Hi, we need a long motor-driven linear axis: a carriage running 1,550 mm on a machine frame. It's for builders of transfer machines, who buy from our dealers. Reckon on 600 a year. Dealers service it on site with ordinary hand tools, so wearing parts must come out with the axis still bolted down. Works cost should stay under 950 euros.

It lies flat and carries 30 kg, with the centre of mass up to 100 mm off to either side, at 1.1 m/s or better, and pushes 120 N continuously. It should return to a spot within 0.05 mm and run 10,000 km before a bearing goes. If control is lost at full speed, it must stop at its own ends. It works in a dry factory; things dropped from above must stay off the running gear. Limits: 2,250 mm long, 120 mm either side of the centre line, tool face at most 125 mm above the frame, 32 kg.

Use the servo our controller drives: 200 W, 200 V, 0.637 N m rated, 1.91 peak, 3,000 rpm, 96 mm long, 60 mm flange, 50 mm pilot, 11 x 30 mm shaft that takes 245 N sideways at its middle. The controller can home against a stop. Frames have M6 screws coming up in two rows 100 mm apart, nine per row at 200 mm, and two 6 mm pins 1,400 mm apart in line with one row. Tool brackets need, from the carriage's middle (across, along): M6 at (-96,-24), (-96,22), (-32,29), (24,24), (81,19); M5 at (-35,-31), (-18,-31); 3 mm pins at (29,49), (86,45); 3 mm pin holes at (-44,-31), (-27,-31). We mill, turn, weld and assemble in-house; outside we have foundries, sheet-metal shops, gear cutters, extruders, moulders, grinders, platers and the usual bearing and drive distributors.

# The design

**What the numbers ask for**

The payload weighs 294 N. Carriage and tool plate bring the moving mass to about 35 kg, so a runaway at 1.25 m/s carries ½ × 35 × 1.25² = 27 J into an end stop. Lengths (y) run from the motor end of the base, heights from its underside.

**Getting 120 N and 1.1 m/s from a 200 W motor**

1. *Travel per motor turn: 25 mm.* At 3,000 rpm, 1.1 m/s needs at least 22 mm a turn. At 0.637 N m and 94 % efficiency, 120 N allows at most 2π × 0.637 × 0.94 / 0.12 = 31 mm. At 25 mm the axis gives 1.25 m/s, 150 N rated and 451 N peak.

2. *A toothed belt, not a ball screw.* A 20 mm screw with a 17 mm core, 1.75 m between bearings, whirls at about 1,050 rpm; 1.1 m/s at 25 mm lead needs 2,640 rpm. A core thick enough, 43 mm, would weigh about 20 kg of the 32 allowed and take too much of the 950 euros. A 5 mm pitch belt, 25 wide, on 20-tooth pulleys moves 100 mm a turn, so the motor needs a 4:1 reduction.

3. *Motor behind the drive shaft, reduction on the left.* A motor in line with the drive shaft would reach 28.5 + 96 = 124.5 mm from the centre line, past the 120 limit before any reduction or cover. Set 86.1 mm behind the drive shaft, it lies across the axis behind the housing and ends at 104 with its cap. An 18:72 belt of 3 mm pitch joins the shafts.

4. *Short belt set to 115 N a span.* Peak pull is 1.91 N m / 8.59 mm = 222 N, and half of that must be preset. The two spans load the motor shaft with 219 N, or 229 at peak torque, under its 245 N, provided the belt runs at the shaft's middle and is set to 123 N at most. It runs 15.5 mm from the flange. The large pulley's rim therefore reaches back over the heads of the bearing retainer's screws.

**Keeping the long belt tight and the carriage square**

5. *Long belt set to 500 N.* This exceeds the 451 N peak, so neither span can go slack anywhere on the stroke. The belt is open, with its ends clamped under two steel stays on the slider. One bolt draws the stays together; eight screws then hold them.

6. *Two size 15 rails, 88 mm apart, four blocks.* On one rail the offset payload's 29.4 N m would act over about 15 mm, or nearly 2 kN. Across 88 mm it is 334 N. The payload puts 74 + 167 = 241 N on the worst block, small for blocks rated in kilonewtons. A shoulder under the slider bears on the two left blocks only and squares it to the travel.

7. *An extruded base, 136 x 57 mm, bolted down every 200 mm.* The frame gives the stiffness, so the base needs only straight rail seats. Its length adds up: 1,550 stroke + 144 slider + 2 × 17 for overrun and bumpers + 54 and 60 for the end blocks = 1,842. T-slots for M5 nuts run along both sides.

8. *A fixed cover that the slider reaches round.* A bellows would take up stroke at both ends and wear. The slider's arms pass through a 12 mm slot under each skirt. At 120 mm wide, the cover would leave 3.5 mm open from above between each skirt and the base's wall, enough for a washer on edge; at 129 the skirts overhang the walls by 1 mm. Held only at its ends, the cover would sag about 1.5 mm, and the arms have 1.7. Two acetal shoes on the slider carry it after 0.5.

**Shafts under 1,000 N of belt pull**

9. *Drive shaft between two 6002 bearings.* The short belt pulls against the long one, leaving 596 N on the right bearing and 186 N on the left. The left one is shut in a holder; the right one floats, so heat cannot jam them.

10. *Idler on four 6900 bearings.* Two would last an estimated 8,400 km before the first fails, short of 10,000; four, even with the load split two to one within each end, come to an estimated 26,000. They fit inside a 20-tooth pulley, two in each end, on a fixed 10 mm shaft that lifts out upward.

**Ends, tool and leads**

11. *Two urethane bumpers at each end,* 12 mm proud and 5 mm beyond the stroke. They are also the homing stop, so the axis needs no switches.

12. *A 10 mm steel tool plate.* The bracket holes reach 96 mm from the centre; the slider ends at 77.5. Steel holds the threads and pressed pins.

13. *Two 6.5 mm leads* leave the motor cap through grommets, each with a tie behind it as a pull stop, and end in keyed plugs of different sizes.

**Making 600 a year**

- Base, top cover, slider and motor sleeve: 6063 extrusions. The volume pays for the dies, and little besides seats, end faces and holes is cut. The base's underside is faced first, then its rail seats.
- End blocks, end plate and drive housing: milled 6061. Both housing bores are cut from the left in one set-up, so they line up.
- Pulleys: sawn from toothed 6061 bar and turned, which saves cutting teeth.
- Shafts and clamp collar: turned C45; shaft seats are ground.
- Motor plate, stays, tool plate, lid and reduction cover: laser-cut sheet or plate, bent where needed.
- Vented caps: one ABS moulding used twice, 1,200 a year.
- Bought: guides, servo, belts, bearings, bumpers, plugs and fasteners.

**Assembly**

1. Rails against their shoulders; blocks on.
2. Press the dowels into the slider on an anvil, never over the guides, since the press force would go through the balls. Push its shoulder against the left blocks and tighten those first.
3. End blocks and bumpers; then the idler, dropped in.
4. Drive shaft into the housing, housing to end plate, plate to end block.
5. Thread the long belt, clamp it, tension to 500 N, lock the stays.
6. Motor on its slotted plate, large pulley, short belt; draw the plate back and bolt it.
7. Reduction cover, caps and lid.
8. Shoes; slide the top cover on from the far end; end cover.
9. Tool plate, with its pins already pressed.

For a belt change, the tool plate and the end cover come off, the top cover slides clear of the shoes and lifts away, and the lid comes off to reach the drive pulley. The axis stays bolted down.

**Check against the brief**

- Stroke 1,550 mm: met.
- 30 kg, 100 mm off centre: met for static load, 241 N on the worst block. Offset and tall loads at peak acceleration are to be tested.
- Speed: met, 1.25 m/s.
- Push: 150 N rated at either end of travel, over the 120. The motor's heat in its sleeve isn't shown: run it at 120 N until its temperature settles.
- Return within 0.05 mm: to be tested. Under push the belt gives: an estimated 0.4 mm at the far end with 120 N. If the 0.05 must also hold under a changing push, which is to be asked, the slider needs a scale that the controller reads.
- 10,000 km: to be tested; the idler is the estimate above.
- Runaway stop: to be tested. The bumpers must take 27 J within their 12 mm, plus the energy of the turning parts and whatever the motor still pushes.
- Dropped objects: met from straight above, since the cover's skirts overhang the base's walls by 1 mm. Things that bounce or fly in from the side can still pass the open slots, and dust gets in through these and the vents. Brush strips must close the slots if the buyer counts those too.
- Size: met. 2,029 mm long over the screw heads, 104 either side, tool face at 104. Two bolt heads stand 7.6 above that face, and must be sunk like the rear two before release.
- Mass: 29.0 kg by estimate, which leaves 3.0 for the belt springs named below; the first axis must be weighed to show it.
- Tool pattern, servo and the frame's screws: met. The frame's pins: not yet. Both holes are round, though over 1,400 mm the aluminium base outgrows a steel frame by about 0.016 mm a degree; one must become a slot along the travel.
- Service in place: met except for setting the belts, with the idler and the drive shaft changed as built-up units, since their bearings are pressed. The cover needs about 0.16 m free beyond the far end, with the slider at the motor end, and setting a belt takes a tension gauge besides the hand tools. To do without the gauge, each belt needs a spring that sets its pull, one on the tension bolt and one pushing the motor plate back, compressed to a length that a caliper reads; their rates and the room for them have to be worked out, and how closely they hold their force, since 115 N is only 4 above half the short belt's peak pull and 8 below what the motor shaft allows. The model that follows doesn't have these springs, and they must be in it before release.
- Cost: not costed; quotes and shop hours must be added up against the 950 euros. The belt drive, extrusions, toothed bar and catalogue parts serve it.

design.py (build123d, millimetres) builds the pieces and their assembly, and ends with product, the parts list, where each made piece names the folder of its shop programs. Part 1 of 3:

FILE: design.py
"""Belt-driven single-axis servo robot, 1550 mm stroke, with the motor across the end and the reduction on the left."""
import math
from collections import namedtuple

from build123d import *


# Travel. y runs from the motor end of the base, heights count from its underside.
STROKE, OVERRUN = 1550, 5
SLIDER_Y = 765
PAYLOAD_KG = 30
AXIS_Z = 50

# Base
BASE_L, BASE_W, BASE_H, BASE_WALL = 1842, 136, 57, 4.5
DECK_Z, DECK_T = 30, 8
TROUGH_W, TROUGH_Z, WEB = 62, 25, 4
FOOT_T, FOOT_X, FOOT_PITCH, FOOT_COUNT = 9, 50, 200, 9
DATUM_D, DATUMS_APART = 6, 1400  # two H7 holes in the underside, in line with the mounting holes
BASE_END_GAP = 0.2  # the milled ends stop short of the blocks' faces, on which end plate and end cover seat
RIDGE_W, RIDGE_H = 3.5, 2.5
T_SLOT_Z, T_SLOT_MOUTH, T_SLOT_W, T_SLOT_DEPTH, T_SLOT_LIP = 22, 5.4, 8.6, 4.5, 2  # for M5 square nuts, DIN 557
SCORE_Z, SCORE = 31, 0.5
EDGE_R = 0.5

# Size 15 low-profile rails (EGR15U) and their blocks (EGH15CA)
RAIL_X, RAIL_W, RAIL_H, RAIL_L, RAIL_PITCH, RAIL_SCREWS = 44, 15, 12.5, 1720, 60, 29
RAIL_CBORE_D, RAIL_CBORE_DEPTH = 7.5, 5.3
GUIDE_W, GUIDE_H, GUIDE_BODY_L, GUIDE_END_L, GUIDE_HOLES, GUIDE_Y = 34, 24, 39.8, 8.5, 26, 39
GUIDE_LIFT, GUIDE_PLAY, NIPPLE_Z = 4.5, 0.05, 18.5
RAIL_Y = 918

# Top cover
COVER_W, COVER_Z, COVER_EDGE_Z, SKIRT_Z, COVER_T = 129, 90, 87, 69, 2  # the skirts overhang the base's walls by 1 mm
PANEL_W, PANEL_SINK = 60, 0.5
LEDGE_X, LEDGE_Z, LEDGE_T, GROOVE_TOP = 38, 74, 2.5, 85
COVER_SCREW_X, COVER_SCREW_Y, COVER_ACCESS_D = 43, 13, 9
RAMP_ANGLE, BLOCK_RAMP, SHOE_RAMP, SIDE_RAMP = 30, 3, 2, 1.5  # lead-ins that lift and centre the cover as it slides on, and their heights

# Slider
SLIDER_W, SLIDER_L, SLIDER_Z, PAD_W, WING_Z, WING_R = 155, 144, 94, 11, 59, 3
TABLE_Z, KEEL_W, KEEL_Z, CHANNEL_W, CHANNEL_Z = 67.3, 52, 47, 42, 56.5
PAD_HOLES_Y = (-62, -40, 40, 62)
SEAT_Z = DECK_Z + GUIDE_H
SHOULDER_X = RAIL_X - GUIDE_W / 2  # the keel's left side is the datum for the two left guide blocks
PAD_X = (SLIDER_W - PAD_W) / 2
SHOE_L, SHOE_X, SHOE_BODY_W, SHOE_REACH, SHOE_PLAY, SHOE_SCREW_Y = 30, 24, 13, 22, 0.5, 7

# Belt stays and clamps, measured from the middle of the slider
STAY_W, STAY_FROM, STAY_TO, STAY_T, STAY_R = 68, 30, 72, 3, 3
STAY_BOLT_X, STAY_BOLTS_Y = 27.5, (42, 63)
STAY_SLACK, STAY_TAKE_UP = 5, 3  # how far each stay can move outward and inward from its tensioned place
LUG_W, LUG_Y, LUG_H, LUG_HOLE_Z = 30, 19, 18, 12.5
CLAMP_W, CLAMP_FROM, CLAMP_TO, CLAMP_T, CLAMP_SCREW_X, CLAMP_SCREWS_Y = 41, 37.5, 72.5, 9.5, 16.5, (47.5, 62.5)

# Adapter plate, measured from the middle of the slider
ADAPTER_X, ADAPTER_Y, ADAPTER_T, ADAPTER_CLIP = (-104, 100), (-71, 91), 10, 25
ADAPTER_M6 = [(-96, -24), (-96, 22), (-32, 29), (24, 24), (81, 19)]
ADAPTER_M5 = [(-35, -31), (-18, -31)]
ADAPTER_PINS, ADAPTER_PIN_HOLES, ADAPTER_PIN_DEPTH = [(29, 49), (86, 45)], [(-44, -31), (-27, -31)], 6

# End blocks and bumpers
BLOCK_W, END_BLOCK_L, IDLER_BLOCK_L = 123, 54, 60
RELIEF_W, RELIEF_Z, TUNNEL_W, TUNNEL_Z, CROWN_W, CROWN_Z = 75, 33.5, 30, 70, 70, 80
BLOCK_SCREW_X, BLOCK_SCREW_SEAT, BLOCK_DOWEL_X = 51, 66, 43
END_BLOCK_SCREWS_Y, END_BLOCK_DOWEL_Y = (27, 45), 36
IDLER_BLOCK_SCREW_Y, IDLER_BLOCK_DOWEL_Y = 9, 20
IDLER_POCKET_W, IDLER_POCKET_L, SADDLE_W, SADDLE_Z = 36, 53, 20, 52
BUMPER_W, BUMPER_H, BUMPER_L, BUMPER_SEAT, BUMPER_X, BUMPER_Z = 22, 13, 26, 5, 32.5, 60.5
RECESS_W, RECESS_Z, RECESS_DEPTH, RECESS_R = 89, 47, 14, 8.5  # holds the bumpers, with room for them to bulge
END_COVER_T, END_COVER_INSET, END_COVER_SCREW = 3, 1.5, (30, 55)

# Head: end plate, drive housing and lid
HEAD, HEAD_R = 78, 5
END_PLATE_T, END_PLATE_SCREW, END_PLATE_TAP_X = 10, (52, 10), 61
WINDOW_H, WINDOW_R = 50, 8.5
DRIVE_Y, HOUSING_W = -54, 57
HOUSING_SCREW = (23, 15)
POCKET_W, POCKET_FRONT, POCKET_FLOOR, POCKET_R = 35, -28, -22, 8.5
LID_L, LID_T, LID_R, LID_SCREW_X, LID_SCREWS_Y = 92, 2.5, 2, 22, (-78, -15)
HOUSING_BACK = -END_PLATE_T - DRIVE_Y

# Motor sleeve and vented caps
SLEEVE_L, SLEEVE_WALL, SLEEVE_SCORE, PORT = 112, 2.5, 25, 33
PORT_D, PORT_SLIT, PORT_WALL, EARTH_FROM_END = 3.3, 1.8, 2.4, 12
EARTH_RIB_W, EARTH_WALL, EARTH_WASHER = 9, 6, (4.3, 8, 0.5)
CAP_EDGE, CAP_CROWN, CAP_WALL, CAP_DRAFT, CAP_EDGE_R = 17, 20.5, 2.5, 1, 1.2
WELL_D, WELL_Z = 8.2, 14
VENT_L, VENT_W, VENT_GAP, VENT_PITCH, VENT_ROWS = 17.5, 2.2, 5, 6, 6
GROMMET_D, GROMMET_NECK, GROMMET_LIP, GROMMET_PITCH = 15, 10, 2.5, 18.6
CABLE_D = 6.5
PULL_STOP_AT = 7  # behind the cap's side

# Reduction cover, folded from sheet
HOOD_L, HOOD_H, HOOD_DEPTH, HOOD_T, HOOD_R, HOOD_GAP, HOOD_Y = 169, 80, 61.7, 1.2, 1.2, 0.2, -96.5
POST_L, POSTS = 55, [(-118.5, 0), (-44.5, 31), (-44.5, -31)]  # measured from the drive shaft

# Motor, 200 W, 60 mm flange, and its sliding plate, measured from the drive shaft
MOTOR_W, MOTOR_L, MOTOR_FLANGE_T, MOTOR_PILOT_D, MOTOR_PCD = 60, 96, 7, 50, 70
MOTOR_SHAFT_D, MOTOR_SHAFT_L = 11, 30  # rated for 245 N across its middle
MOTOR_NM, MOTOR_PEAK_NM, MOTOR_RPM, EFFICIENCY = 0.637, 1.91, 3000, 0.94
PLATE_T, PLATE_H, PLATE_ENDS, PLATE_TRAVEL, PLATE_OPENING = 6, 76, (-125, 40), 5, 55
PLATE_SLOTS = [(x, side * y) for x, y in ((-32, 33), (29, 31)) for side in (-1, 1)]  # the bolts' heads stand outside the belt

# Toothed belts: pitch, width, cord line above the pulley's rim, back above that rim, tooth height, radii of the tooth's crown and flanks,
# how far a flank's centre lies past the tooth's middle, and the radius on the tips of the pulleys' teeth
Belt = namedtuple("Belt", "pitch width cord back tooth crown flank offset tip")
LONG_BELT = Belt(5, 25, 0.57, 1.88, 1.93, 1.44, 2.54, 1.03, 0.5)  # 5GT
SHORT_BELT = Belt(3, 15, 0.38, 1.26, 1.14, 0.85, 1.52, 0.61, 0.25)  # 3GT
LONG_BELT_N, SHORT_BELT_N = 500, 115  # set tension of a span: over the peak thrust in the long belt, over half the peak pull in the short one
LONG_BELT_TEETH, SHORT_BELT_TEETH = 767, 105
STRETCH_TEETH = 1  # the open belt is cut so much shorter than its path, since it stretches as it is tensioned
DRIVE_TEETH, LARGE_TEETH, SMALL_TEETH = 20, 72, 18
GROOVE_PLAY, BAR_FACING = 0.05, 2  # all round the belt's tooth; faced off each end of the toothed bar
LEAD = LONG_BELT.pitch * DRIVE_TEETH * SMALL_TEETH / LARGE_TEETH
SHAFTS_APART = 86.1
MOTOR_Y = DRIVE_Y - SHAFTS_APART
IDLER_Y = DRIVE_Y + (LONG_BELT_TEETH - DRIVE_TEETH) * LONG_BELT.pitch / 2
IDLER_BLOCK_Y = BASE_L - IDLER_BLOCK_L

# Drive shaft. Lengths count from the middle of the long belt toward the reduction.
B6002, B6900 = (15, 32, 9, 20.4), (10, 22, 6, 13.8)  # bore, outside, width, inner ring's shoulder
PULLEY_W, FLANGE_D, FLANGE_T, BEARING_AT, SPACER_D = 27, 36, 1.5, 19, 20
SHAFT_RIGHT, SHAFT_STEP, SHAFT_LEFT, DRIVE_BORE, SEAT_D, SLIP = -32, 40, 65, 17, 14, 0.04
KEY_W, KEY_L, KEY_AT, KEY_DEPTH, KEYWAY_DEPTH = 5, 20, 52.5, 3, 2.3  # DIN 6885 A 5 x 5
HOLDER_D, HOLDER_FLANGE_D, HOLDER_FLANGE_T, HOLDER_FROM, HOLDER_BORE, HOLDER_PCD, RETAINER_T = 38, 53, 4, 16.5, 28, 45.5, 3
LARGE_HUB_D, LARGE_FROM, LARGE_TO, LARGE_RECESS_D = 28, 41, 66, 56  # the rim reaches back over the retainer's screws
SHORT_BELT_AT, SHORT_PULLEY_W = 44, 17  # the belt runs over the middle of the motor's shaft
END_PLAY = 0.1  # between a bearing and its clip or retainer
END_WASHER = (5.5, 20, 4)

# Motor pulley with its clamp collar, and the idler
SMALL_NECK_D, SMALL_NECK_L, SMALL_SLIT_W, SMALL_FLANGE_D = 13.5, 6, 2, 22
COLLAR_D, COLLAR_W, COLLAR_SLIT_W, COLLAR_SCREW_X, COLLAR_SEAT, COLLAR_SEAT_D = 30, 8, 1.5, 10, 5, 6
THIN_FLANGE_T, STAKE_H, STAKE_OVER, PRESS = 1.2, 0.6, 0.6, 0.02
IDLER_COLLAR_D, IDLER_SHOULDER_D, IDLER_SHAFT_L, IDLER_SCREW_X, IDLER_FLAT_Z, IDLER_FLAT_FROM = 25, 19.5, 62, 25, 3, 19
IDLER_HALF = PULLEY_W / 2 + THIN_FLANGE_T + STAKE_H

# Metric threads: pitch, clearance hole, counterbore
THREADS = {3: (0.5, 3.4, 6.5), 4: (0.7, 4.5, 8), 5: (0.8, 5.5, 10), 6: (1, 6.6, 11)}
DRILL_POINT, MOUTH = 140, 0.3
TIGHT, FREE_FIT = -0.01, 0.02  # reamed holes for m6 dowels: P7 in the piece that keeps the pin, F7 in the one that comes off
SLOT_RUN = 1  # the second dowel of a pair goes into a slot that is so much longer than wide, toward the first
WAYS = {"+X": (1, 0, 0), "-X": (-1, 0, 0), "+Y": (0, 1, 0), "-Y": (0, -1, 0), "+Z": (0, 0, 1), "-Z": (0, 0, -1)}


# ---------------------------------------------------------------- Holes

# A set of like holes in the face that looks toward "face": d and depth as drilled, then what follows the drill
Holes = namedtuple("Holes", "name face points d depth through thread ream length cbore sink", defaults=(0, 0, 0, None, 0))


def tapped(name, face, points, m, length, through=False):
    pitch = THREADS[m][0]
    return Holes(name, face, points, round(m - pitch, 1), length if through else length + 3 * pitch, through, thread=m, length=length)


def reamed(name, face, points, d, fit, length, through=False):
    return Holes(name, face, points, d - 0.2, length if through else length + 1, through, ream=d + fit, length=length)


def clearance(name, face, points, m, depth, seat=0, sink=0):
    return Holes(name, face, points, THREADS[m][1], depth, True, cbore=(THREADS[m][2], seat) if seat else None, sink=sink)


def hole_outline(holes):
    """Half the section of a hole, from its mouth down."""
    r = (holes.thread or holes.ream or holes.d) / 2
    if holes.cbore:
        points = [(holes.cbore[0] / 2, 0), (holes.cbore[0] / 2, -holes.cbore[1]), (r, -holes.cbore[1])]
    elif holes.sink:
        points = [(holes.sink / 2, 0), (r, r - holes.sink / 2)]
    elif holes.thread or holes.ream:
        points = [(r + MOUTH, 0), (r, -MOUTH)]
    else:
        points = [(r, 0)]
    if holes.through:
        return [(0, 0), *points, (r, -holes.depth), (0, -holes.depth)]
    if holes.length:
        points += [(r, -holes.length), (holes.d / 2, -holes.length)]
    point = holes.d / 2 / math.tan(math.radians(DRILL_POINT / 2))
    return [(0, 0), *points, (holes.d / 2, -holes.depth), (0, -holes.depth - point)]


def drill(*hole_sets):
    """Cuts sets of holes from the part that is being built."""
    for holes in hole_sets:
        tool = Solid.revolve(Face(Wire.make_polygon([(r, 0, z) for r, z in hole_outline(holes)])), 360, Axis.Z)
        with Locations(*[Plane(point, z_dir=WAYS[holes.face]) for point in holes.points]):
            add(tool, mode=Mode.SUBTRACT)


Slot = namedtuple("Slot", "name face point width depth")


def dowel_slot(slot):
    """Cuts a slot along x, with its lead-in, from the part that is being built."""
    mouth = Plane(slot.point, x_dir=(1, 0, 0), z_dir=WAYS[slot.face])
    for width, depth, taper in ((slot.width, slot.depth, 0), (slot.width + 2 * MOUTH, MOUTH, 45)):
        with BuildSketch() as sketch:
            SlotCenterToCenter(SLOT_RUN, width)
        extrude(mouth * sketch.sketch, -depth, taper=taper, mode=Mode.SUBTRACT)


def both(x):
    return (-x, x)


def four(x, y):
    return [(a, b) for a in both(x) for b in both(y)]


def on_circle(pcd, z=0):
    """Four places on a pitch circle, at 45 degrees to the axes."""
    return [(x, y, z) for x, y in four(pcd / 2 * math.cos(math.pi / 4), pcd / 2 * math.sin(math.pi / 4))]


def row(middle, pitch, count):
    return [middle + (k - (count - 1) / 2) * pitch for k in range(count)]


# ---------------------------------------------------------------- Sketches

def symmetric(half):
    """A whole outline from its right half. Corners are (x, y) or (x, y, radius)."""
    return [*half, *[(-x, *rest) for x, *rest in reversed(half)]]


def rounded_edges(corners):
    """The outline's corners as (start, middle, end) of their arcs; a sharp corner is one point."""
    arcs = []
    for before, corner, after in zip([corners[-1], *corners], corners, [*corners[1:], corners[0]]):
        at, radius = Vector(corner[:2]), corner[2] if len(corner) > 2 else 0
        back, on = (Vector(before[:2]) - at).normalized(), (Vector(after[:2]) - at).normalized()
        half = math.acos(max(-1, min(1, back.dot(on)))) / 2
        reach = radius / math.tan(half)
        arcs.append((at + back * reach, at + (back + on).normalized() * (radius / math.sin(half) - radius), at + on * reach) if radius else (at,))
    return arcs


def outline(corners):
    arcs = rounded_edges(corners)
    with BuildSketch() as sketch:
        with BuildLine():
            for arc, following in zip(arcs, [*arcs[1:], arcs[0]]):
                if len(arc) == 3:
                    ThreePointArc(*arc)
                if (following[0] - arc[-1]).length > 1e-6:
                    Line(arc[-1], following[0])
        make_face()
    return sketch.sketch


def rectangle(x0, x1, y0, y1, radius=0):
    return [(x0, y0, radius), (x1, y0, radius), (x1, y1, radius), (x0, y1, radius)]


def along_y(corners, y0, y1, mode=Mode.ADD):
    """Extrudes a section of (x, z) corners along the travel."""
    extrude(Plane.XZ.offset(-y0) * outline(corners), y1 - y0, dir=(0, 1, 0), mode=mode)


def along_x(corners, x0, x1, mode=Mode.ADD):
    """Extrudes a section of (y, z) corners across the travel."""
    extrude(Plane.YZ.offset(x0) * outline(corners), x1 - x0, dir=(1, 0, 0), mode=mode)


def along_z(corners, z0, z1, mode=Mode.ADD):
    extrude(Plane.XY.offset(z0) * outline(corners), z1 - z0, dir=(0, 0, 1), mode=mode)


def turned(profile, mode=Mode.ADD):
    """Revolves a profile of (diameter, z) corners about Z."""
    revolve(Plane.XZ * outline([(d / 2, z) for d, z, *_ in profile]), Axis.Z, mode=mode)


def ramp_run(height):
    return height / math.tan(math.radians(RAMP_ANGLE))


def ramp(y, z, height):
    """The corner at (y, z) that a lead-in takes off: from a top edge, or with a negative height from a bottom one."""
    return [(y, z), (y - math.copysign(ramp_run(height), y), z), (y, z - height)]


def ring_profile(bore, outside, z0, z1, edge=MOUTH):
    return [(bore + 2 * edge, z0), (outside - 2 * edge, z0), (outside, z0 + edge), (outside, z1 - edge), (outside - 2 * edge, z1), (bore + 2 * edge, z1), (bore, z1 - edge), (bore, z0 + edge)]


# ---------------------------------------------------------------- Pulley teeth and belts

def pitch_radius(belt, teeth):
    return teeth * belt.pitch / (2 * math.pi)


def rim_d(belt, teeth):
    return round(2 * (pitch_radius(belt, teeth) - belt.cord), 2)


def tooth_outline(belt, play=0):
    """The GT tooth as three arcs, flank, crown and flank, each by three points (along the belt, down from its land)."""
    slope = math.acos(belt.offset / (belt.flank - belt.crown))
    centre, radius = belt.tooth - belt.crown - (belt.flank - belt.crown) * math.sin(slope), belt.flank + play
    flank = [(belt.offset - radius * math.cos(a), centre + radius * math.sin(a)) for a in (-math.asin(centre / radius), slope / 2, slope)]
    other = [(-along, down) for along, down in reversed(flank)]
    return [flank, [flank[-1], (0, belt.tooth + play), other[0]], other]


def pulley_section(belt, teeth):
    """Toothed bar with GT grooves and rounded tips; a tooth stands on +X."""
    rim, half = rim_d(belt, teeth) / 2, 180 / teeth
    arcs = [[(rim - down, along) for along, down in arc] for arc in tooth_outline(belt, GROOVE_PLAY)]
    with BuildSketch() as groove:
        with BuildLine():
            for arc in arcs:
                ThreePointArc(*arc)
            Polyline(arcs[-1][-1], (rim + belt.tooth, 0), arcs[0][0])
        make_face()
    with BuildSketch() as section:
        with Locations(Rot(0, 0, half)):
            Circle(rim)
        with PolarLocations(0, teeth, half):
            add(groove.sketch, mode=Mode.SUBTRACT)
        fillet(section.vertices().sort_by_distance((0, 0, 0))[-2 * teeth:], belt.tip)
    return section.sketch


def bar_ends(profile):
    return min(z for _, z in profile) - BAR_FACING, max(z for _, z in profile) + BAR_FACING


def turned_from_bar(belt, teeth, profile):
    """A length of toothed bar, turned to a profile. The teeth stay where the profile runs at the pitch diameter."""
    z0, z1 = bar_ends(profile)
    extrude(Plane.XY.offset(z0) * pulley_section(belt, teeth), z1 - z0, dir=(0, 0, 1))
    turned(profile, Mode.INTERSECT)


def keyway(bore, z0, z1):
    along_z(rectangle(0, bore / 2 + KEYWAY_DEPTH, -KEY_W / 2, KEY_W / 2), z0, z1, Mode.SUBTRACT)


class Loop:
    """The cord line of a belt round a pulley at the origin and a second one at "apart" along X, clockwise from the top of the first."""

    def __init__(self, belt, first, second, apart, count, start):
        self.belt, self.apart, self.count, self.start = belt, apart, count, start
        self.radii = pitch_radius(belt, first), pitch_radius(belt, second)
        self.normal = math.acos((self.radii[0] - self.radii[1]) / apart)
        span = apart * math.sin(self.normal)
        self.lengths = [span, 2 * self.normal * self.radii[1], span, 2 * (math.pi - self.normal) * self.radii[0]]

    def point(self, s, inward):
        s %= sum(self.lengths)
        span, wrap = self.lengths[:2]
        if s < span:
            share, angle = s / span, self.normal
        elif s < span + wrap:
            share, angle = 1, self.normal - (s - span) / self.radii[1]
        elif s < 2 * span + wrap:
            share, angle = 1 - (s - span - wrap) / span, -self.normal
        else:
            share, angle = 0, -self.normal - (s - 2 * span - wrap) / self.radii[0]
        r = self.radii[0] + share * (self.radii[1] - self.radii[0]) - inward
        return share * self.apart + r * math.cos(angle), r * math.sin(angle)

    def teeth(self):
        return [self.start + k * sum(self.lengths) / self.count for k in range(self.count)]

    def mesh_angle(self, which):
        """Degrees from +X at which a belt tooth lies in the first (0) or second (1) pulley."""
        middle = sum(self.lengths) - self.lengths[3] / 2 if which == 0 else self.lengths[0] + self.lengths[1] / 2
        x, y = self.point(min(self.teeth(), key=lambda s: abs(s - middle)), 0)
        return math.degrees(math.atan2(y, x - which * self.apart))


LONG_LOOP = Loop(LONG_BELT, DRIVE_TEETH, DRIVE_TEETH, IDLER_Y - DRIVE_Y, LONG_BELT_TEETH, (SLIDER_Y - DRIVE_Y) % LONG_BELT.pitch)
SHORT_LOOP = Loop(SHORT_BELT, SMALL_TEETH, LARGE_TEETH, SHAFTS_APART, SHORT_BELT_TEETH, 0)


def belt_of(loop):
    belt, (span, wrap, _, last) = loop.belt, loop.lengths
    land = belt.cord - 0.03
    back = [loop.point(s, belt.cord - belt.back) for s in (0, span, span + wrap / 2, span + wrap, 2 * span + wrap, 2 * span + wrap + last / 2)]
    teeth = [[[loop.point(s + along, land + down) for along, down in arc] for arc in tooth_outline(belt)] for s in loop.teeth()]
    inside = Wire([edge for tooth, following in zip(teeth, [*teeth[1:], teeth[0]])
                   for edge in (*[Edge.make_three_point_arc(*arc) for arc in tooth], Edge.make_line(tooth[-1][-1], following[0][0]))])
    with BuildLine() as outside:
        Line(back[0], back[1])
        ThreePointArc(back[1], back[2], back[3])
        Line(back[3], back[4])
        ThreePointArc(back[4], back[5], back[0])
    with BuildPart() as part:
        extrude(Face(outside.wire(), [inside]), belt.width, dir=(0, 0, 1), clean=False)
    return part.part


def make_drive_belt():
    return belt_of(LONG_LOOP)


def make_reduction_belt():
    return belt_of(SHORT_LOOP)


# ---------------------------------------------------------------- Base, top cover and end cover

RAIL_HOLES_Y = row(RAIL_Y, RAIL_PITCH, RAIL_SCREWS)
IDLER_AT = IDLER_Y - IDLER_BLOCK_Y
BLOCK_SCREWS_Y = [*END_BLOCK_SCREWS_Y, IDLER_BLOCK_Y + IDLER_BLOCK_SCREW_Y, IDLER_Y]
BLOCK_DOWELS = [(x, y, DECK_Z) for y in (END_BLOCK_DOWEL_Y, IDLER_BLOCK_Y + IDLER_BLOCK_DOWEL_Y) for x in both(BLOCK_DOWEL_X)]
BASE_HOLES = [
    tapped("rail screws", "+Z", [(x, y, DECK_Z) for x in both(RAIL_X) for y in RAIL_HOLES_Y], 4, DECK_T, True),
    tapped("block screws", "+Z", [(x, y, DECK_Z) for y in BLOCK_SCREWS_Y for x in both(BLOCK_SCREW_X)], 5, DECK_T, True),
    reamed("block dowels", "+Z", BLOCK_DOWELS, 5, TIGHT, DECK_T, True),
    tapped("mounting holes", "-Z", [(x, y, 0) for x in both(FOOT_X) for y in row(BASE_L / 2, FOOT_PITCH, FOOT_COUNT)], 6, FOOT_T, True),
    reamed("datum holes", "-Z", [(FOOT_X, y, 0) for y in row(BASE_L / 2, DATUMS_APART, 2)], DATUM_D, 0, FOOT_T, True),
]


def base_section(stock=0):
    """The outside, with stock on the underside, the rail seats and their shoulders, and the three voids."""
    side, lip, back = BASE_W / 2, BASE_W / 2 - T_SLOT_LIP, BASE_W / 2 - T_SLOT_LIP - T_SLOT_DEPTH
    shoulder, trough, mouth, room = RAIL_X - RAIL_W / 2, TROUGH_W / 2, T_SLOT_MOUTH / 2, T_SLOT_W / 2
    t_slot = [(side, -mouth), (lip, -mouth), (lip, -room), (back, -room), (back, room), (lip, room), (lip, mouth), (side, mouth)]
    seat = [(shoulder + RAIL_W + 2, DECK_Z), (shoulder + RAIL_W + 1, DECK_Z + stock)] if stock else []
    outside = [
        (side, -stock, EDGE_R + stock), *[(x, T_SLOT_Z + z, EDGE_R) for x, z in t_slot],
        (side, SCORE_Z - SCORE), (side - SCORE, SCORE_Z), (side, SCORE_Z + SCORE),
        (side, BASE_H, 1), (side - BASE_WALL, BASE_H, 1), (side - BASE_WALL, DECK_Z, 1.5),
        *seat, (shoulder + stock, DECK_Z + stock), (shoulder + stock, DECK_Z + RIDGE_H), (shoulder - RIDGE_W, DECK_Z + RIDGE_H, EDGE_R),
        (trough, DECK_Z, 1), (trough, TROUGH_Z, 2)]
    right = [(trough + WEB, WEB + 1, 2), (FOOT_X - 9, WEB + 1, 2), (FOOT_X - 6, FOOT_T, 2), (back - WEB, FOOT_T, 2), (back - WEB, DECK_Z - DECK_T, 2), (trough + WEB, DECK_Z - DECK_T, 2)]
    return symmetric(outside), [rectangle(-trough, trough, WEB, TROUGH_Z - WEB, 2), right, [(-x, z, r) for x, z, r in right]]


def make_base():
    outside, voids = base_section()
    with BuildPart() as part:
        along_y(outside, BASE_END_GAP, BASE_L - BASE_END_GAP)
        for void in voids:
            along_y(void, 0, BASE_L, Mode.SUBTRACT)
        drill(*BASE_HOLES)
    return part.part


COVER_SCREWS = [(x, y) for y in (COVER_SCREW_Y, BASE_L - COVER_SCREW_Y) for x in both(COVER_SCREW_X)]
COVER_HOLES = [Holes("cover screws", "+Z", [(x, y, COVER_Z) for x, y in COVER_SCREWS], THREADS[4][1], COVER_Z - LEDGE_Z, True, cbore=(COVER_ACCESS_D, COVER_Z - GROOVE_TOP + 1))]


def cover_section():
    """A roof with skirts; a ledge inside each skirt forms the U groove for the slider's shoes."""
    side, skirt, panel, under = COVER_W / 2, COVER_W / 2 - COVER_T, PANEL_W / 2, COVER_Z - PANEL_SINK - COVER_T
    return symmetric([
        (LEDGE_X - 3, under, 2), (LEDGE_X + 1, GROOVE_TOP, 1), (skirt, GROOVE_TOP, 1), (skirt, LEDGE_Z + LEDGE_T, 1),
        (LEDGE_X, LEDGE_Z + LEDGE_T, EDGE_R), (LEDGE_X, LEDGE_Z, EDGE_R), (skirt, LEDGE_Z, EDGE_R), (skirt, SKIRT_Z, EDGE_R), (side, SKIRT_Z, EDGE_R),
        (side, COVER_EDGE_Z, 1.5), (panel, COVER_Z), (panel - PANEL_SINK, COVER_Z - PANEL_SINK)])


def make_top_cover():
    with BuildPart() as part:
        along_y(cover_section(), 0, BASE_L)
        drill(*COVER_HOLES)
    return part.part


END_COVER_OUTLINE = symmetric([
    (BASE_W / 2 - END_COVER_INSET, END_COVER_INSET, 2), (BASE_W / 2 - END_COVER_INSET, BASE_H - END_COVER_INSET, 2), (COVER_W / 2 - END_COVER_INSET, BASE_H - END_COVER_INSET, 2),
    (COVER_W / 2 - END_COVER_INSET, COVER_EDGE_Z - END_COVER_INSET, 2), (PANEL_W / 2, COVER_Z - END_COVER_INSET, 10)])
END_COVER_HOLES = [(x, END_COVER_SCREW[1]) for x in both(END_COVER_SCREW[0])]


def make_end_cover():
    with BuildPart() as part:
        along_z(END_COVER_OUTLINE, 0, END_COVER_T)
        with Locations(*END_COVER_HOLES):
            Hole(THREADS[4][1] / 2)
    return part.part


# ---------------------------------------------------------------- Slider

GUIDES = four(RAIL_X, GUIDE_Y)
GUIDE_SCREWS = [(x + dx, y + dy) for x, y in GUIDES for dx, dy in four(GUIDE_HOLES / 2, GUIDE_HOLES / 2)]
STAY_BOLTS = [place for y in STAY_BOLTS_Y for place in four(STAY_BOLT_X, y)]
SHOE_SCREW_X = SHOE_X + SHOE_BODY_W / 2
GUIDE_SCREW_SEAT, SHOE_SCREW_SEAT = 6, 4.5
SLIDER_HOLES = [
    tapped("work holes", "+Z", [(x, y, SLIDER_Z) for x in both(PAD_X) for y in PAD_HOLES_Y], 6, 16),
    reamed("work dowels", "+Z", [(x, 0, SLIDER_Z) for x in both(PAD_X)], 6, TIGHT, 10),
    clearance("guide screws", "+Z", [(x, y, TABLE_Z) for x, y in GUIDE_SCREWS], 4, TABLE_Z - SEAT_Z, GUIDE_SCREW_SEAT),
    tapped("stay bolts", "+Z", [(x, y, TABLE_Z) for x, y in STAY_BOLTS], 5, 9),
    tapped("shoe screws", "+Z", [(x, y, TABLE_Z) for x, y in four(SHOE_SCREW_X, SHOE_SCREW_Y)], 3, 8),
]


def slider_section(stock=0):
    side, heel = SLIDER_W / 2, RAIL_X + GUIDE_W / 2 + 1
    wing = [
        (heel, SEAT_Z - stock), (heel, WING_Z, 1), (side, WING_Z, WING_R), (side, SLIDER_Z + stock), (side - PAD_W, SLIDER_Z + stock), (side - PAD_W, TABLE_Z, 0.8),
        (CHANNEL_W / 2, TABLE_Z, EDGE_R), (CHANNEL_W / 2, CHANNEL_Z, 1)]
    return [(KEEL_W / 2, KEEL_Z, 2), (KEEL_W / 2, SEAT_Z - stock), *symmetric(wing), (-SHOULDER_X - stock, SEAT_Z - stock), (-SHOULDER_X - stock, KEEL_Z, 1 + stock)]


def make_slider():
    with BuildPart() as part:
        along_y(slider_section(), -SLIDER_L / 2, SLIDER_L / 2)
        drill(*SLIDER_HOLES)
    return part.part


SHOE_H, SHOE_TONGUE_Z = GROOVE_TOP - SHOE_PLAY - TABLE_Z, LEDGE_Z + LEDGE_T + SHOE_PLAY - TABLE_Z
SHOE_HOLES = [clearance("shoe screws", "+Z", [(SHOE_BODY_W / 2, y, SHOE_H) for y in both(SHOE_SCREW_Y)], 3, SHOE_H, SHOE_SCREW_SEAT)]
SHOE_OUTLINE = [(0, -SHOE_L / 2, 1), (SHOE_REACH, -SHOE_L / 2, 4), (SHOE_REACH, SHOE_L / 2, 4), (0, SHOE_L / 2, 1)]
SHOE_FOOT = [
    SHOE_OUTLINE[0], (SHOE_BODY_W - SIDE_RAMP, -SHOE_L / 2), (SHOE_BODY_W, ramp_run(SIDE_RAMP) - SHOE_L / 2),
    (SHOE_BODY_W, SHOE_L / 2 - ramp_run(SIDE_RAMP)), (SHOE_BODY_W - SIDE_RAMP, SHOE_L / 2), SHOE_OUTLINE[-1]]


def make_cover_shoe():
    """Both ends have lead-ins: above for the cover's roof, under the tongue and on the foot for its ledge."""
    with BuildPart() as part:
        along_z(SHOE_FOOT, 0, SHOE_TONGUE_Z)
        along_z(SHOE_OUTLINE, SHOE_TONGUE_Z, SHOE_H)
        for y in both(SHOE_L / 2):
            along_x(ramp(y, SHOE_H, SHOE_RAMP), 0, SHOE_REACH, Mode.SUBTRACT)
            along_x(ramp(y, SHOE_TONGUE_Z, -SHOE_RAMP), SHOE_BODY_W, SHOE_REACH, Mode.SUBTRACT)
        drill(*SHOE_HOLES)
    return part.part


STAY_OUTLINE = rectangle(-STAY_W / 2, STAY_W / 2, STAY_FROM, STAY_TO, 3)
STAY_TRAVEL = STAY_SLACK + STAY_TAKE_UP
STAY_SLOTS = [(x, y + (STAY_TAKE_UP - STAY_SLACK) / 2) for x, y in STAY_BOLTS if y > 0]
CLAMP_SCREWS = [(x, y) for y in CLAMP_SCREWS_Y for x in both(CLAMP_SCREW_X)]
LUG_HOLE = clearance("tension bolt", "-Y", [(0, LUG_Y, LUG_HOLE_Z)], 5, STAY_T)


def make_belt_stay():
    lug = [(STAY_FROM, 0), (STAY_FROM, STAY_T), (LUG_Y + STAY_T, STAY_T, STAY_R), (LUG_Y + STAY_T, LUG_H), (LUG_Y, LUG_H), (LUG_Y, 0, STAY_R + STAY_T)]
    with BuildPart() as part:
        along_z(STAY_OUTLINE, 0, STAY_T)
        extrude(Plane.YZ * outline(lug), LUG_W / 2, both=True)
        with BuildSketch():
            with Locations(*STAY_SLOTS):
                SlotCenterToCenter(STAY_TRAVEL, THREADS[5][1], rotation=90)
            with Locations(*CLAMP_SCREWS):
                Circle(THREADS[4][1] / 2)
        extrude(amount=STAY_T, mode=Mode.SUBTRACT)
        drill(LUG_HOLE)
    return part.part


CLAMP_GROOVE_W, CLAMP_GROOVE_DEPTH, CLAMP_CHANNEL_W, BELT_SQUEEZE = 3, 2, 26, 0.3  # for 5GT belt, 25 wide
CLAMP_NIP = LONG_BELT.back - BELT_SQUEEZE
CLAMP_GROOVES = [CLAMP_FROM + (k + 0.5) * LONG_BELT.pitch for k in range(round((CLAMP_TO - CLAMP_FROM) / LONG_BELT.pitch))]
CLAMP_OUTLINE = rectangle(-CLAMP_W / 2, CLAMP_W / 2, CLAMP_FROM, CLAMP_TO)
CLAMP_CHANNEL = rectangle(*both(CLAMP_CHANNEL_W / 2), CLAMP_FROM, CLAMP_TO)
CLAMP_HOLES = [tapped("clamp screws", "-Z", [(x, y, -CLAMP_T) for x, y in CLAMP_SCREWS], 4, CLAMP_T, True)]


def make_belt_clamp():
    """Its two lands seat on the stay; the toothed channel between them squeezes the belt."""
    with BuildPart() as cutter:
        with BuildSketch():
            SlotCenterToCenter(LONG_BELT.width, CLAMP_GROOVE_W)
            split(bisect_by=Plane.XZ)
        revolve(axis=Axis.X)
        with BuildSketch():
            SlotCenterToCenter(LONG_BELT.width, CLAMP_GROOVE_W)
        extrude(amount=CLAMP_T)
    with BuildPart() as part:
        along_z(CLAMP_OUTLINE, -CLAMP_T, 0)
        along_z(CLAMP_CHANNEL, -CLAMP_NIP, 0, Mode.SUBTRACT)
        with Locations(*[(0, y, CLAMP_GROOVE_W / 2 - CLAMP_GROOVE_DEPTH - CLAMP_NIP) for y in CLAMP_GROOVES]):
            add(cutter.part, mode=Mode.SUBTRACT)
        drill(*CLAMP_HOLES)
    return part.part


ADAPTER_OUTLINE = [
    (ADAPTER_X[0], ADAPTER_Y[0], 1), (ADAPTER_X[1] - ADAPTER_CLIP, ADAPTER_Y[0], 1), (ADAPTER_X[1], ADAPTER_Y[0] + ADAPTER_CLIP, 1),
    (ADAPTER_X[1], ADAPTER_Y[1] - ADAPTER_CLIP, 1), (ADAPTER_X[1] - ADAPTER_CLIP, ADAPTER_Y[1], 1), (ADAPTER_X[0], ADAPTER_Y[1], 1)]
M6_SEAT = 6.5
ADAPTER_HOLES = [
    clearance("front bolts", "+Z", [(x, PAD_HOLES_Y[0], ADAPTER_T) for x in both(PAD_X)], 6, ADAPTER_T),
    clearance("rear bolts", "+Z", [(x, PAD_HOLES_Y[-1], ADAPTER_T) for x in both(PAD_X)], 6, ADAPTER_T, M6_SEAT),
    reamed("slider dowel", "+Z", [(-PAD_X, 0, ADAPTER_T)], 6, FREE_FIT, ADAPTER_T, True),
    tapped("tool holes", "+Z", [(x, y, ADAPTER_T) for x, y in ADAPTER_M6], 6, ADAPTER_T, True),
    tapped("bracket holes", "+Z", [(x, y, ADAPTER_T) for x, y in ADAPTER_M5], 5, ADAPTER_T, True),
    reamed("locating pins", "+Z", [(x, y, ADAPTER_T) for x, y in ADAPTER_PINS + ADAPTER_PIN_HOLES], 3, TIGHT, ADAPTER_T, True),
]
ADAPTER_SLOT = Slot("slider dowel slot", "+Z", (PAD_X, 0, ADAPTER_T), 6 + FREE_FIT, ADAPTER_T)


def make_adapter_plate():
    with BuildPart() as part:
        along_z(ADAPTER_OUTLINE, 0, ADAPTER_T)
        drill(*ADAPTER_HOLES)
        dowel_slot(ADAPTER_SLOT)
    return part.part


# ---------------------------------------------------------------- End block and idler block

BLOCK_DOWEL_DEPTH, HEAD_DOWEL_DEPTH = 7, 8
BUMPER_RECESS = rectangle(*both(RECESS_W / 2), RECESS_Z, CROWN_Z + RECESS_R, RECESS_R)
END_BLOCK_OUTLINE = symmetric([(BLOCK_W / 2, 0), (BLOCK_W / 2, END_BLOCK_L - ramp_run(SIDE_RAMP)), (BLOCK_W / 2 - SIDE_RAMP, END_BLOCK_L)])
END_BLOCK_HOLES = [
    tapped("cover screws", "+Z", [(x, COVER_SCREW_Y, LEDGE_Z) for x in both(COVER_SCREW_X)], 4, 9.5),
    clearance("base screws", "+Z", [(x, y, LEDGE_Z) for x in both(BLOCK_SCREW_X) for y in END_BLOCK_SCREWS_Y], 5, LEDGE_Z - DECK_Z, LEDGE_Z - BLOCK_SCREW_SEAT),
    reamed("base dowel", "-Z", [(-BLOCK_DOWEL_X, END_BLOCK_DOWEL_Y, DECK_Z)], 5, FREE_FIT, BLOCK_DOWEL_DEPTH),
    tapped("end plate screws", "-Y", [(x, 0, AXIS_Z + z) for x, z in four(*END_PLATE_SCREW)], 6, 14.5),
    reamed("head dowel", "-Y", [(-HOUSING_SCREW[0], 0, AXIS_Z)], 5, FREE_FIT, HEAD_DOWEL_DEPTH),
    tapped("bumper screws", "+Y", [(x, END_BLOCK_L - RECESS_DEPTH, BUMPER_Z) for x in both(BUMPER_X)], 4, 9),
]
END_BLOCK_SLOTS = [
    Slot("base dowel slot", "-Z", (BLOCK_DOWEL_X, END_BLOCK_DOWEL_Y, DECK_Z), 5 + FREE_FIT, BLOCK_DOWEL_DEPTH),
    Slot("head dowel slot", "-Y", (HOUSING_SCREW[0], 0, AXIS_Z), 5 + FREE_FIT, HEAD_DOWEL_DEPTH),
]


def make_end_block():
    with BuildPart() as part:
        along_z(END_BLOCK_OUTLINE, DECK_Z, LEDGE_Z)
        along_y(rectangle(*both(CROWN_W / 2), LEDGE_Z, CROWN_Z), 0, END_BLOCK_L)
        along_y(symmetric([(RELIEF_W / 2, DECK_Z), (RELIEF_W / 2, RELIEF_Z), (TUNNEL_W / 2, RELIEF_Z), (TUNNEL_W / 2, TUNNEL_Z)]), 0, END_BLOCK_L, Mode.SUBTRACT)
        along_y(BUMPER_RECESS, END_BLOCK_L - RECESS_DEPTH, END_BLOCK_L, Mode.SUBTRACT)
        along_x(ramp(END_BLOCK_L, LEDGE_Z, BLOCK_RAMP), *both(BLOCK_W / 2), Mode.SUBTRACT)
        drill(*END_BLOCK_HOLES)
        for slot in END_BLOCK_SLOTS:
            dowel_slot(slot)
    return part.part


IDLER_SHAFT_D = B6900[0]
IDLER_SEAT_Z = AXIS_Z - IDLER_SHAFT_D / 2
IDLER_POCKET = rectangle(-IDLER_POCKET_W / 2, IDLER_POCKET_W / 2, -POCKET_R - 2, IDLER_POCKET_L, POCKET_R)
IDLER_SLOT = rectangle(-IDLER_SHAFT_L / 2 - 4, IDLER_SHAFT_L / 2 + 4, IDLER_AT - IDLER_SHAFT_D / 2, IDLER_AT + IDLER_SHAFT_D / 2, 4.5)
IDLER_BLOCK_HOLES = [
    tapped("cover screws", "+Z", [(x, IDLER_BLOCK_L - COVER_SCREW_Y, LEDGE_Z) for x in both(COVER_SCREW_X)], 4, 9.5),
    clearance("front base screws", "+Z", [(x, IDLER_BLOCK_SCREW_Y, LEDGE_Z) for x in both(BLOCK_SCREW_X)], 5, LEDGE_Z - DECK_Z, LEDGE_Z - BLOCK_SCREW_SEAT),
    clearance("rear base screws", "+Z", [(x, IDLER_AT, SADDLE_Z) for x in both(BLOCK_SCREW_X)], 5, SADDLE_Z - DECK_Z),
    tapped("idler screws", "-Z", [(x, IDLER_AT, RELIEF_Z) for x in both(IDLER_SCREW_X)], 4, IDLER_SEAT_Z - RELIEF_Z, True),
    reamed("base dowel", "-Z", [(-BLOCK_DOWEL_X, IDLER_BLOCK_DOWEL_Y, DECK_Z)], 5, FREE_FIT, BLOCK_DOWEL_DEPTH),
    tapped("bumper screws", "-Y", [(x, RECESS_DEPTH, BUMPER_Z) for x in both(BUMPER_X)], 4, IDLER_AT - SADDLE_W / 2 - RECESS_DEPTH, True),
    tapped("end cover screws", "+Y", [(x, IDLER_BLOCK_L, z) for x, z in END_COVER_HOLES], 4, 9),
]
IDLER_BLOCK_SLOT = Slot("base dowel slot", "-Z", (BLOCK_DOWEL_X, IDLER_BLOCK_DOWEL_Y, DECK_Z), 5 + FREE_FIT, BLOCK_DOWEL_DEPTH)


def make_idler_block():
    with BuildPart() as part:
        along_y(rectangle(-BLOCK_W / 2, BLOCK_W / 2, DECK_Z, LEDGE_Z), 0, IDLER_BLOCK_L)
        along_y(rectangle(-RELIEF_W / 2, RELIEF_W / 2, DECK_Z, RELIEF_Z), 0, IDLER_BLOCK_L, Mode.SUBTRACT)
        along_z(IDLER_POCKET, DECK_Z, LEDGE_Z, Mode.SUBTRACT)
        along_z(rectangle(-BLOCK_W / 2, BLOCK_W / 2, IDLER_AT - SADDLE_W / 2, IDLER_AT + SADDLE_W / 2), SADDLE_Z, LEDGE_Z, Mode.SUBTRACT)
        along_z(IDLER_SLOT, IDLER_SEAT_Z, SADDLE_Z, Mode.SUBTRACT)
        along_y(BUMPER_RECESS, 0, RECESS_DEPTH, Mode.SUBTRACT)
        along_x(ramp(IDLER_BLOCK_L, LEDGE_Z, BLOCK_RAMP), *both(BLOCK_W / 2), Mode.SUBTRACT)
        drill(*IDLER_BLOCK_HOLES)
        dowel_slot(IDLER_BLOCK_SLOT)
    return part.part

# ---------------------------------------------------------------- End plate, drive housing and lid

M5_SEAT = 5.5
WINDOW = rectangle(-TUNNEL_W / 2, TUNNEL_W / 2, -WINDOW_H / 2, WINDOW_H / 2, WINDOW_R)
END_PLATE_OUTLINE = rectangle(-BASE_W / 2, BASE_W / 2, -HEAD / 2, HEAD / 2)
END_PLATE_HOLES = [
    clearance("end block screws", "-Y", [(x, -END_PLATE_T, z) for x, z in four(*END_PLATE_SCREW)], 6, END_PLATE_T, M6_SEAT),
    reamed("head dowels", "-Y", [(x, -END_PLATE_T, 0) for x in both(HOUSING_SCREW[0])], 5, TIGHT, END_PLATE_T, True),
    clearance("housing screws", "+Y", [(x, 0, z) for x, z in four(*HOUSING_SCREW)], 5, END_PLATE_T, M5_SEAT),
    tapped("cable bracket holes", "+Z", [(x, -END_PLATE_T / 2, HEAD / 2) for x in both(END_PLATE_TAP_X)], 4, 8),
]


def make_end_plate():
    with BuildPart() as part:
        along_y(END_PLATE_OUTLINE, -END_PLATE_T, 0)
        along_y(WINDOW, -END_PLATE_T, 0, Mode.SUBTRACT)
        drill(*END_PLATE_HOLES)
    return part.part


HOUSING_POCKET = rectangle(-POCKET_W / 2, POCKET_W / 2, POCKET_FRONT, HOUSING_BACK + POCKET_R + 2, POCKET_R)
HOUSING_CHAMFER, BORE_LEAD = 1, 0.5
FLOATING_BORE, FLOATING_LEAD = B6002[1] + 0.01, 1  # H7; the right bearing enters it from the pocket
LID_SCREWS = [(x, y) for y in LID_SCREWS_Y for x in both(LID_SCREW_X)]
HOUSING_HOLES = [
    tapped("lid screws", "+Z", [(x, y - DRIVE_Y, HEAD / 2) for x, y in LID_SCREWS], 3, 7),
    tapped("end plate screws", "+Y", [(x, HOUSING_BACK, z) for x, z in four(*HOUSING_SCREW)], 5, 13),
    reamed("head dowel", "+Y", [(-HOUSING_SCREW[0], HOUSING_BACK, 0)], 5, FREE_FIT, HEAD_DOWEL_DEPTH),
    tapped("cap screws", "+X", [(HOUSING_W / 2, y, z) for y, z in four(PORT, PORT)], 4, 7.5),
    tapped("holder screws", "-X", [(-HOUSING_W / 2, y, z) for y, z, _ in on_circle(HOLDER_PCD)], 4, (HOUSING_W - POCKET_W) / 2, True),
    tapped("motor plate bolts", "-X", [(-HOUSING_W / 2, y, z) for y, z in PLATE_SLOTS], 5, 10.5),
]
HOUSING_SLOT = Slot("head dowel slot", "+Y", (HOUSING_SCREW[0], HOUSING_BACK, 0), 5 + FREE_FIT, HEAD_DOWEL_DEPTH)


def make_drive_housing():
    with BuildPart() as part:
        along_z(rectangle(-HOUSING_W / 2, HOUSING_W / 2, -HEAD / 2, HOUSING_BACK), -HEAD / 2, HEAD / 2)
        chamfer(part.edges().filter_by(Axis.X).group_by(Axis.Y)[0], HOUSING_CHAMFER)
        along_z(HOUSING_POCKET, POCKET_FLOOR, HEAD / 2, Mode.SUBTRACT)
        for x, bore, lead in ((-HOUSING_W / 2, HOLDER_D, BORE_LEAD), (POCKET_W / 2, FLOATING_BORE, FLOATING_LEAD)):
            with Locations(Plane((x, 0, 0), z_dir=(-1, 0, 0))):
                CounterSinkHole(bore / 2, bore / 2 + lead, HOUSING_W / 2, 90)
        drill(*HOUSING_HOLES)
        dowel_slot(HOUSING_SLOT)
    return part.part


LID_OUTLINE = [(-HOUSING_W / 2, -LID_L, LID_R), (HOUSING_W / 2, -LID_L, LID_R), (HOUSING_W / 2, 0, EDGE_R), (-HOUSING_W / 2, 0, EDGE_R)]
LID_SINK = 6.3
LID_HOLES = clearance("lid screws", "+Z", [(x, y, LID_T) for x, y in LID_SCREWS], 3, LID_T, sink=LID_SINK)


def make_housing_lid():
    with BuildPart() as part:
        along_z(LID_OUTLINE, 0, LID_T)
        drill(LID_HOLES)
    return part.part


# ---------------------------------------------------------------- Drive shaft

JOURNAL_D, LEAD_IN = B6002[0] + 0.01, 0.5  # k5
BEARING_FACE = BEARING_AT + B6002[2]
CLIP_AT, CLIP_GROOVE_D, CLIP_GROOVE_W = BEARING_FACE + END_PLAY, 12, 1.35  # DIN 6799 size 12
END_SCREW = tapped("end screw", "+Z", [(0, 0, SHAFT_LEFT)], 5, 11)
KEY_SEATS = [(SEAT_D / 2 - KEY_DEPTH, KEY_AT), (DRIVE_BORE / 2 - KEY_DEPTH, 0)]  # floor and middle, for the large pulley and the drive pulley


def drive_shaft_profile(stock=0):
    half, lead, journal, middle, seat = PULLEY_W / 2, LEAD_IN + stock / 2, JOURNAL_D + stock, DRIVE_BORE + PRESS + stock, SEAT_D + stock
    return [
        (0, SHAFT_RIGHT), (journal - 2 * lead, SHAFT_RIGHT), (journal, SHAFT_RIGHT + lead), (journal, -half),
        (middle - 2 * MOUTH - stock, -half), (middle, lead - half), (middle, half), (journal, half),
        (journal, SHAFT_STEP - lead), (seat, SHAFT_STEP - stock / 2), (seat, SHAFT_LEFT - lead), (seat - 2 * lead, SHAFT_LEFT), (0, SHAFT_LEFT)]


def make_drive_shaft():
    with BuildPart() as part:
        turned(drive_shaft_profile())
        turned(rectangle(CLIP_GROOVE_D, SPACER_D, -CLIP_AT - CLIP_GROOVE_W, -CLIP_AT), Mode.SUBTRACT)
        for floor, at in KEY_SEATS:
            with BuildSketch(Plane.YZ.offset(floor)):
                with Locations((0, at)):
                    SlotOverall(KEY_L, KEY_W, rotation=90)
            extrude(amount=KEY_W, mode=Mode.SUBTRACT)
        drill(END_SCREW)
    return part.part


DRIVE_PITCH_D = 2 * pitch_radius(LONG_BELT, DRIVE_TEETH)
DRIVE_PULLEY_PROFILE = ring_profile(DRIVE_BORE, DRIVE_PITCH_D, *both(PULLEY_W / 2))


def make_drive_pulley():
    with BuildPart() as part:
        turned_from_bar(LONG_BELT, DRIVE_TEETH, DRIVE_PULLEY_PROFILE)
        keyway(DRIVE_BORE, *both(PULLEY_W / 2))
    return part.part


SLIP_BORE = B6002[0] + 0.05
DRIVE_FLANGE_PROFILE = [
    (SLIP_BORE + 2 * MOUTH, 0), (FLANGE_D - 5, 0), (FLANGE_D, 0.5), (FLANGE_D, FLANGE_T), (SPACER_D, FLANGE_T),
    (SPACER_D, BEARING_AT - PULLEY_W / 2), (SLIP_BORE + 2 * MOUTH, BEARING_AT - PULLEY_W / 2), (SLIP_BORE, BEARING_AT - PULLEY_W / 2 - MOUTH), (SLIP_BORE, MOUTH)]
SPACER_PROFILE = ring_profile(SLIP_BORE, SPACER_D, 0, LARGE_FROM - BEARING_FACE)


def make_drive_flange():
    with BuildPart() as part:
        turned(DRIVE_FLANGE_PROFILE)
    return part.part


def make_shaft_spacer():
    with BuildPart() as part:
        turned(SPACER_PROFILE)
    return part.part


HOLDER_FACE = HOUSING_W / 2 + HOLDER_FLANGE_T
HOLDER_PROFILE = [
    (HOLDER_BORE, HOLDER_FROM), (HOLDER_D - SLIP - 2 * LEAD_IN, HOLDER_FROM), (HOLDER_D - SLIP, HOLDER_FROM + LEAD_IN), (HOLDER_D - SLIP, HOUSING_W / 2),
    (HOLDER_FLANGE_D, HOUSING_W / 2), (HOLDER_FLANGE_D, HOLDER_FACE), (B6002[1] + 2 * LEAD_IN, HOLDER_FACE), (B6002[1], HOLDER_FACE - LEAD_IN), (B6002[1], BEARING_AT), (HOLDER_BORE, BEARING_AT)]
HOLDER_HOLES = clearance("holder screws", "+Z", on_circle(HOLDER_PCD, HOLDER_FACE), 4, HOLDER_FLANGE_T)
RETAINER_NOSE_D = B6002[1] - 0.2  # the flange seats on the holder, and the nose shuts the outer ring in
RETAINER_FACE = HOLDER_FACE + RETAINER_T
RETAINER_PROFILE = [
    (HOLDER_BORE, CLIP_AT), (RETAINER_NOSE_D - 2 * MOUTH, CLIP_AT), (RETAINER_NOSE_D, CLIP_AT + MOUTH), (RETAINER_NOSE_D, RETAINER_FACE - RETAINER_T),
    (HOLDER_FLANGE_D, RETAINER_FACE - RETAINER_T), (HOLDER_FLANGE_D, RETAINER_FACE), (HOLDER_BORE, RETAINER_FACE)]
RETAINER_HOLES = clearance("holder screws", "+Z", on_circle(HOLDER_PCD, RETAINER_FACE), 4, RETAINER_T)


def make_bearing_holder():
    with BuildPart() as part:
        turned(HOLDER_PROFILE)
        drill(HOLDER_HOLES)
    return part.part


def make_bearing_retainer():
    with BuildPart() as part:
        turned(RETAINER_PROFILE)
        drill(RETAINER_HOLES)
    return part.part


SHORT_RIM = (SHORT_BELT_AT - SHORT_PULLEY_W / 2, SHORT_BELT_AT + SHORT_PULLEY_W / 2)
LARGE_BORE, LARGE_PITCH_D = SEAT_D + 0.02, 2 * pitch_radius(SHORT_BELT, LARGE_TEETH)
LARGE_PROFILE = [
    (LARGE_HUB_D - 2 * LEAD_IN, LARGE_TO), (LARGE_HUB_D, LARGE_TO - LEAD_IN), (LARGE_HUB_D, SHORT_RIM[1]), (LARGE_PITCH_D, SHORT_RIM[1]), (LARGE_PITCH_D, SHORT_RIM[0]),
    (LARGE_RECESS_D + 2 * LEAD_IN, SHORT_RIM[0]), (LARGE_RECESS_D, SHORT_RIM[0] + LEAD_IN), (LARGE_RECESS_D, LARGE_FROM),
    (LARGE_BORE + 2 * LEAD_IN, LARGE_FROM), (LARGE_BORE, LARGE_FROM + LEAD_IN), (LARGE_BORE, LARGE_TO)]


def make_large_pulley():
    with BuildPart() as part:
        turned_from_bar(SHORT_BELT, LARGE_TEETH, LARGE_PROFILE)
        keyway(SEAT_D, LARGE_FROM, LARGE_TO)
    return part.part


# ---------------------------------------------------------------- Motor pulley and idler

COLLAR_PROFILE = ring_profile(SMALL_NECK_D, COLLAR_D, 0, COLLAR_W)
COLLAR_HOLES = [
    Holes("collar screw head", "+Y", [(COLLAR_SCREW_X, COLLAR_D / 2, COLLAR_W / 2)], THREADS[3][1], COLLAR_D / 2, True, cbore=(COLLAR_SEAT_D, COLLAR_D / 2 - COLLAR_SEAT)),
    tapped("collar screw", "+Y", [(COLLAR_SCREW_X, 0, COLLAR_W / 2)], 3, COLLAR_D / 2, True),
]


def make_clamp_collar():
    """Closes the small pulley's slit neck on the motor's shaft, and is that pulley's outer flange."""
    with BuildPart() as part:
        turned(COLLAR_PROFILE)
        along_z(rectangle(0, COLLAR_D, *both(COLLAR_SLIT_W / 2)), 0, COLLAR_W, Mode.SUBTRACT)
        drill(*COLLAR_HOLES)
    return part.part


def staked_rim(collar, inside, z, staked, way=1):
    """The rim that holds a flange, from the collar to its inside: spread over the flange, or standing up as turned, with the same volume."""
    wide = collar + 2 * STAKE_OVER
    if staked:
        return [(collar, z), (wide, z), (wide, z + way * STAKE_H), (inside, z + way * STAKE_H)]
    height = STAKE_H * (wide ** 2 - inside ** 2) / (collar ** 2 - inside ** 2)
    return [(collar, z + way * height), (inside, z + way * height)]


SMALL_TOP = SHORT_PULLEY_W + SMALL_NECK_L


def small_pulley_profile(staked=True):
    teeth, mouth = 2 * pitch_radius(SHORT_BELT, SMALL_TEETH), MOTOR_SHAFT_D + 2 * MOUTH
    return [
        (SMALL_NECK_D - 2 * MOUTH, SMALL_TOP), (SMALL_NECK_D, SMALL_TOP - MOUTH), (SMALL_NECK_D, SHORT_PULLEY_W), (teeth, SHORT_PULLEY_W), (teeth, 0), (SMALL_NECK_D, 0),
        *staked_rim(SMALL_NECK_D, mouth, -THIN_FLANGE_T, staked, -1), (mouth, -THIN_FLANGE_T), (MOTOR_SHAFT_D, MOUTH - THIN_FLANGE_T), (MOTOR_SHAFT_D, SMALL_TOP)]


def make_small_pulley(staked=True):
    """It lies wholly on the motor's shaft, teeth toward the motor; the neck is slit into four jaws."""
    with BuildPart() as part:
        turned_from_bar(SHORT_BELT, SMALL_TEETH, small_pulley_profile(staked))
        with BuildSketch(Plane.XY.offset(SHORT_PULLEY_W)):
            for angle in (45, -45):
                Rectangle(2 * SMALL_NECK_D, SMALL_SLIT_W, rotation=angle)
        extrude(amount=SMALL_NECK_L, mode=Mode.SUBTRACT)
    return part.part


FLANGE_PLAY = 0.3


def make_small_flange():
    with BuildPart() as part:
        with BuildSketch():
            Circle(SMALL_FLANGE_D / 2)
            Circle((SMALL_NECK_D + FLANGE_PLAY) / 2, mode=Mode.SUBTRACT)
        extrude(amount=THIN_FLANGE_T)
    return part.part


IDLER_FIT, IDLER_LIMITS = -0.02, (-0.035, -0.014)  # P7, for bearings with C3 clearance: the outer rings turn under load, in aluminium
IDLER_BORE = B6900[1] + IDLER_FIT
# Two bearings in each end share the belt's pull: the first is pressed against the shoulder, the second flush with the rim.
IDLER_BEARING_GAP = 1  # keeps the two from preloading each other
IDLER_BEARINGS_AT = [IDLER_HALF - B6900[2], IDLER_HALF - 2 * B6900[2] - IDLER_BEARING_GAP]


def idler_profile(staked=True):
    half, seat = PULLEY_W / 2, IDLER_BEARINGS_AT[-1]
    end = [(DRIVE_PITCH_D, half), (IDLER_COLLAR_D, half), *staked_rim(IDLER_COLLAR_D, B6900[1] + 2 * MOUTH, half + THIN_FLANGE_T, staked),
           (B6900[1] + 2 * MOUTH, half + THIN_FLANGE_T), (IDLER_BORE, half + THIN_FLANGE_T - MOUTH), (IDLER_BORE, seat), (IDLER_SHOULDER_D, seat)]
    return [*end, *[(d, -z) for d, z in reversed(end)]]


def make_idler_pulley(staked=True):
    with BuildPart() as part:
        turned_from_bar(LONG_BELT, DRIVE_TEETH, idler_profile(staked))
    return part.part


def make_idler_flange():
    with BuildPart() as part:
        with BuildSketch():
            Circle(FLANGE_D / 2)
            Circle((IDLER_COLLAR_D + FLANGE_PLAY) / 2, mode=Mode.SUBTRACT)
        extrude(amount=THIN_FLANGE_T)
    return part.part


IDLER_GROOVE_D, IDLER_GROOVE_W, IDLER_JOURNAL_D = 8, 1.05, IDLER_SHAFT_D - 0.01  # DIN 6799 size 8; g6
IDLER_CLIP_AT = IDLER_HALF + END_PLAY
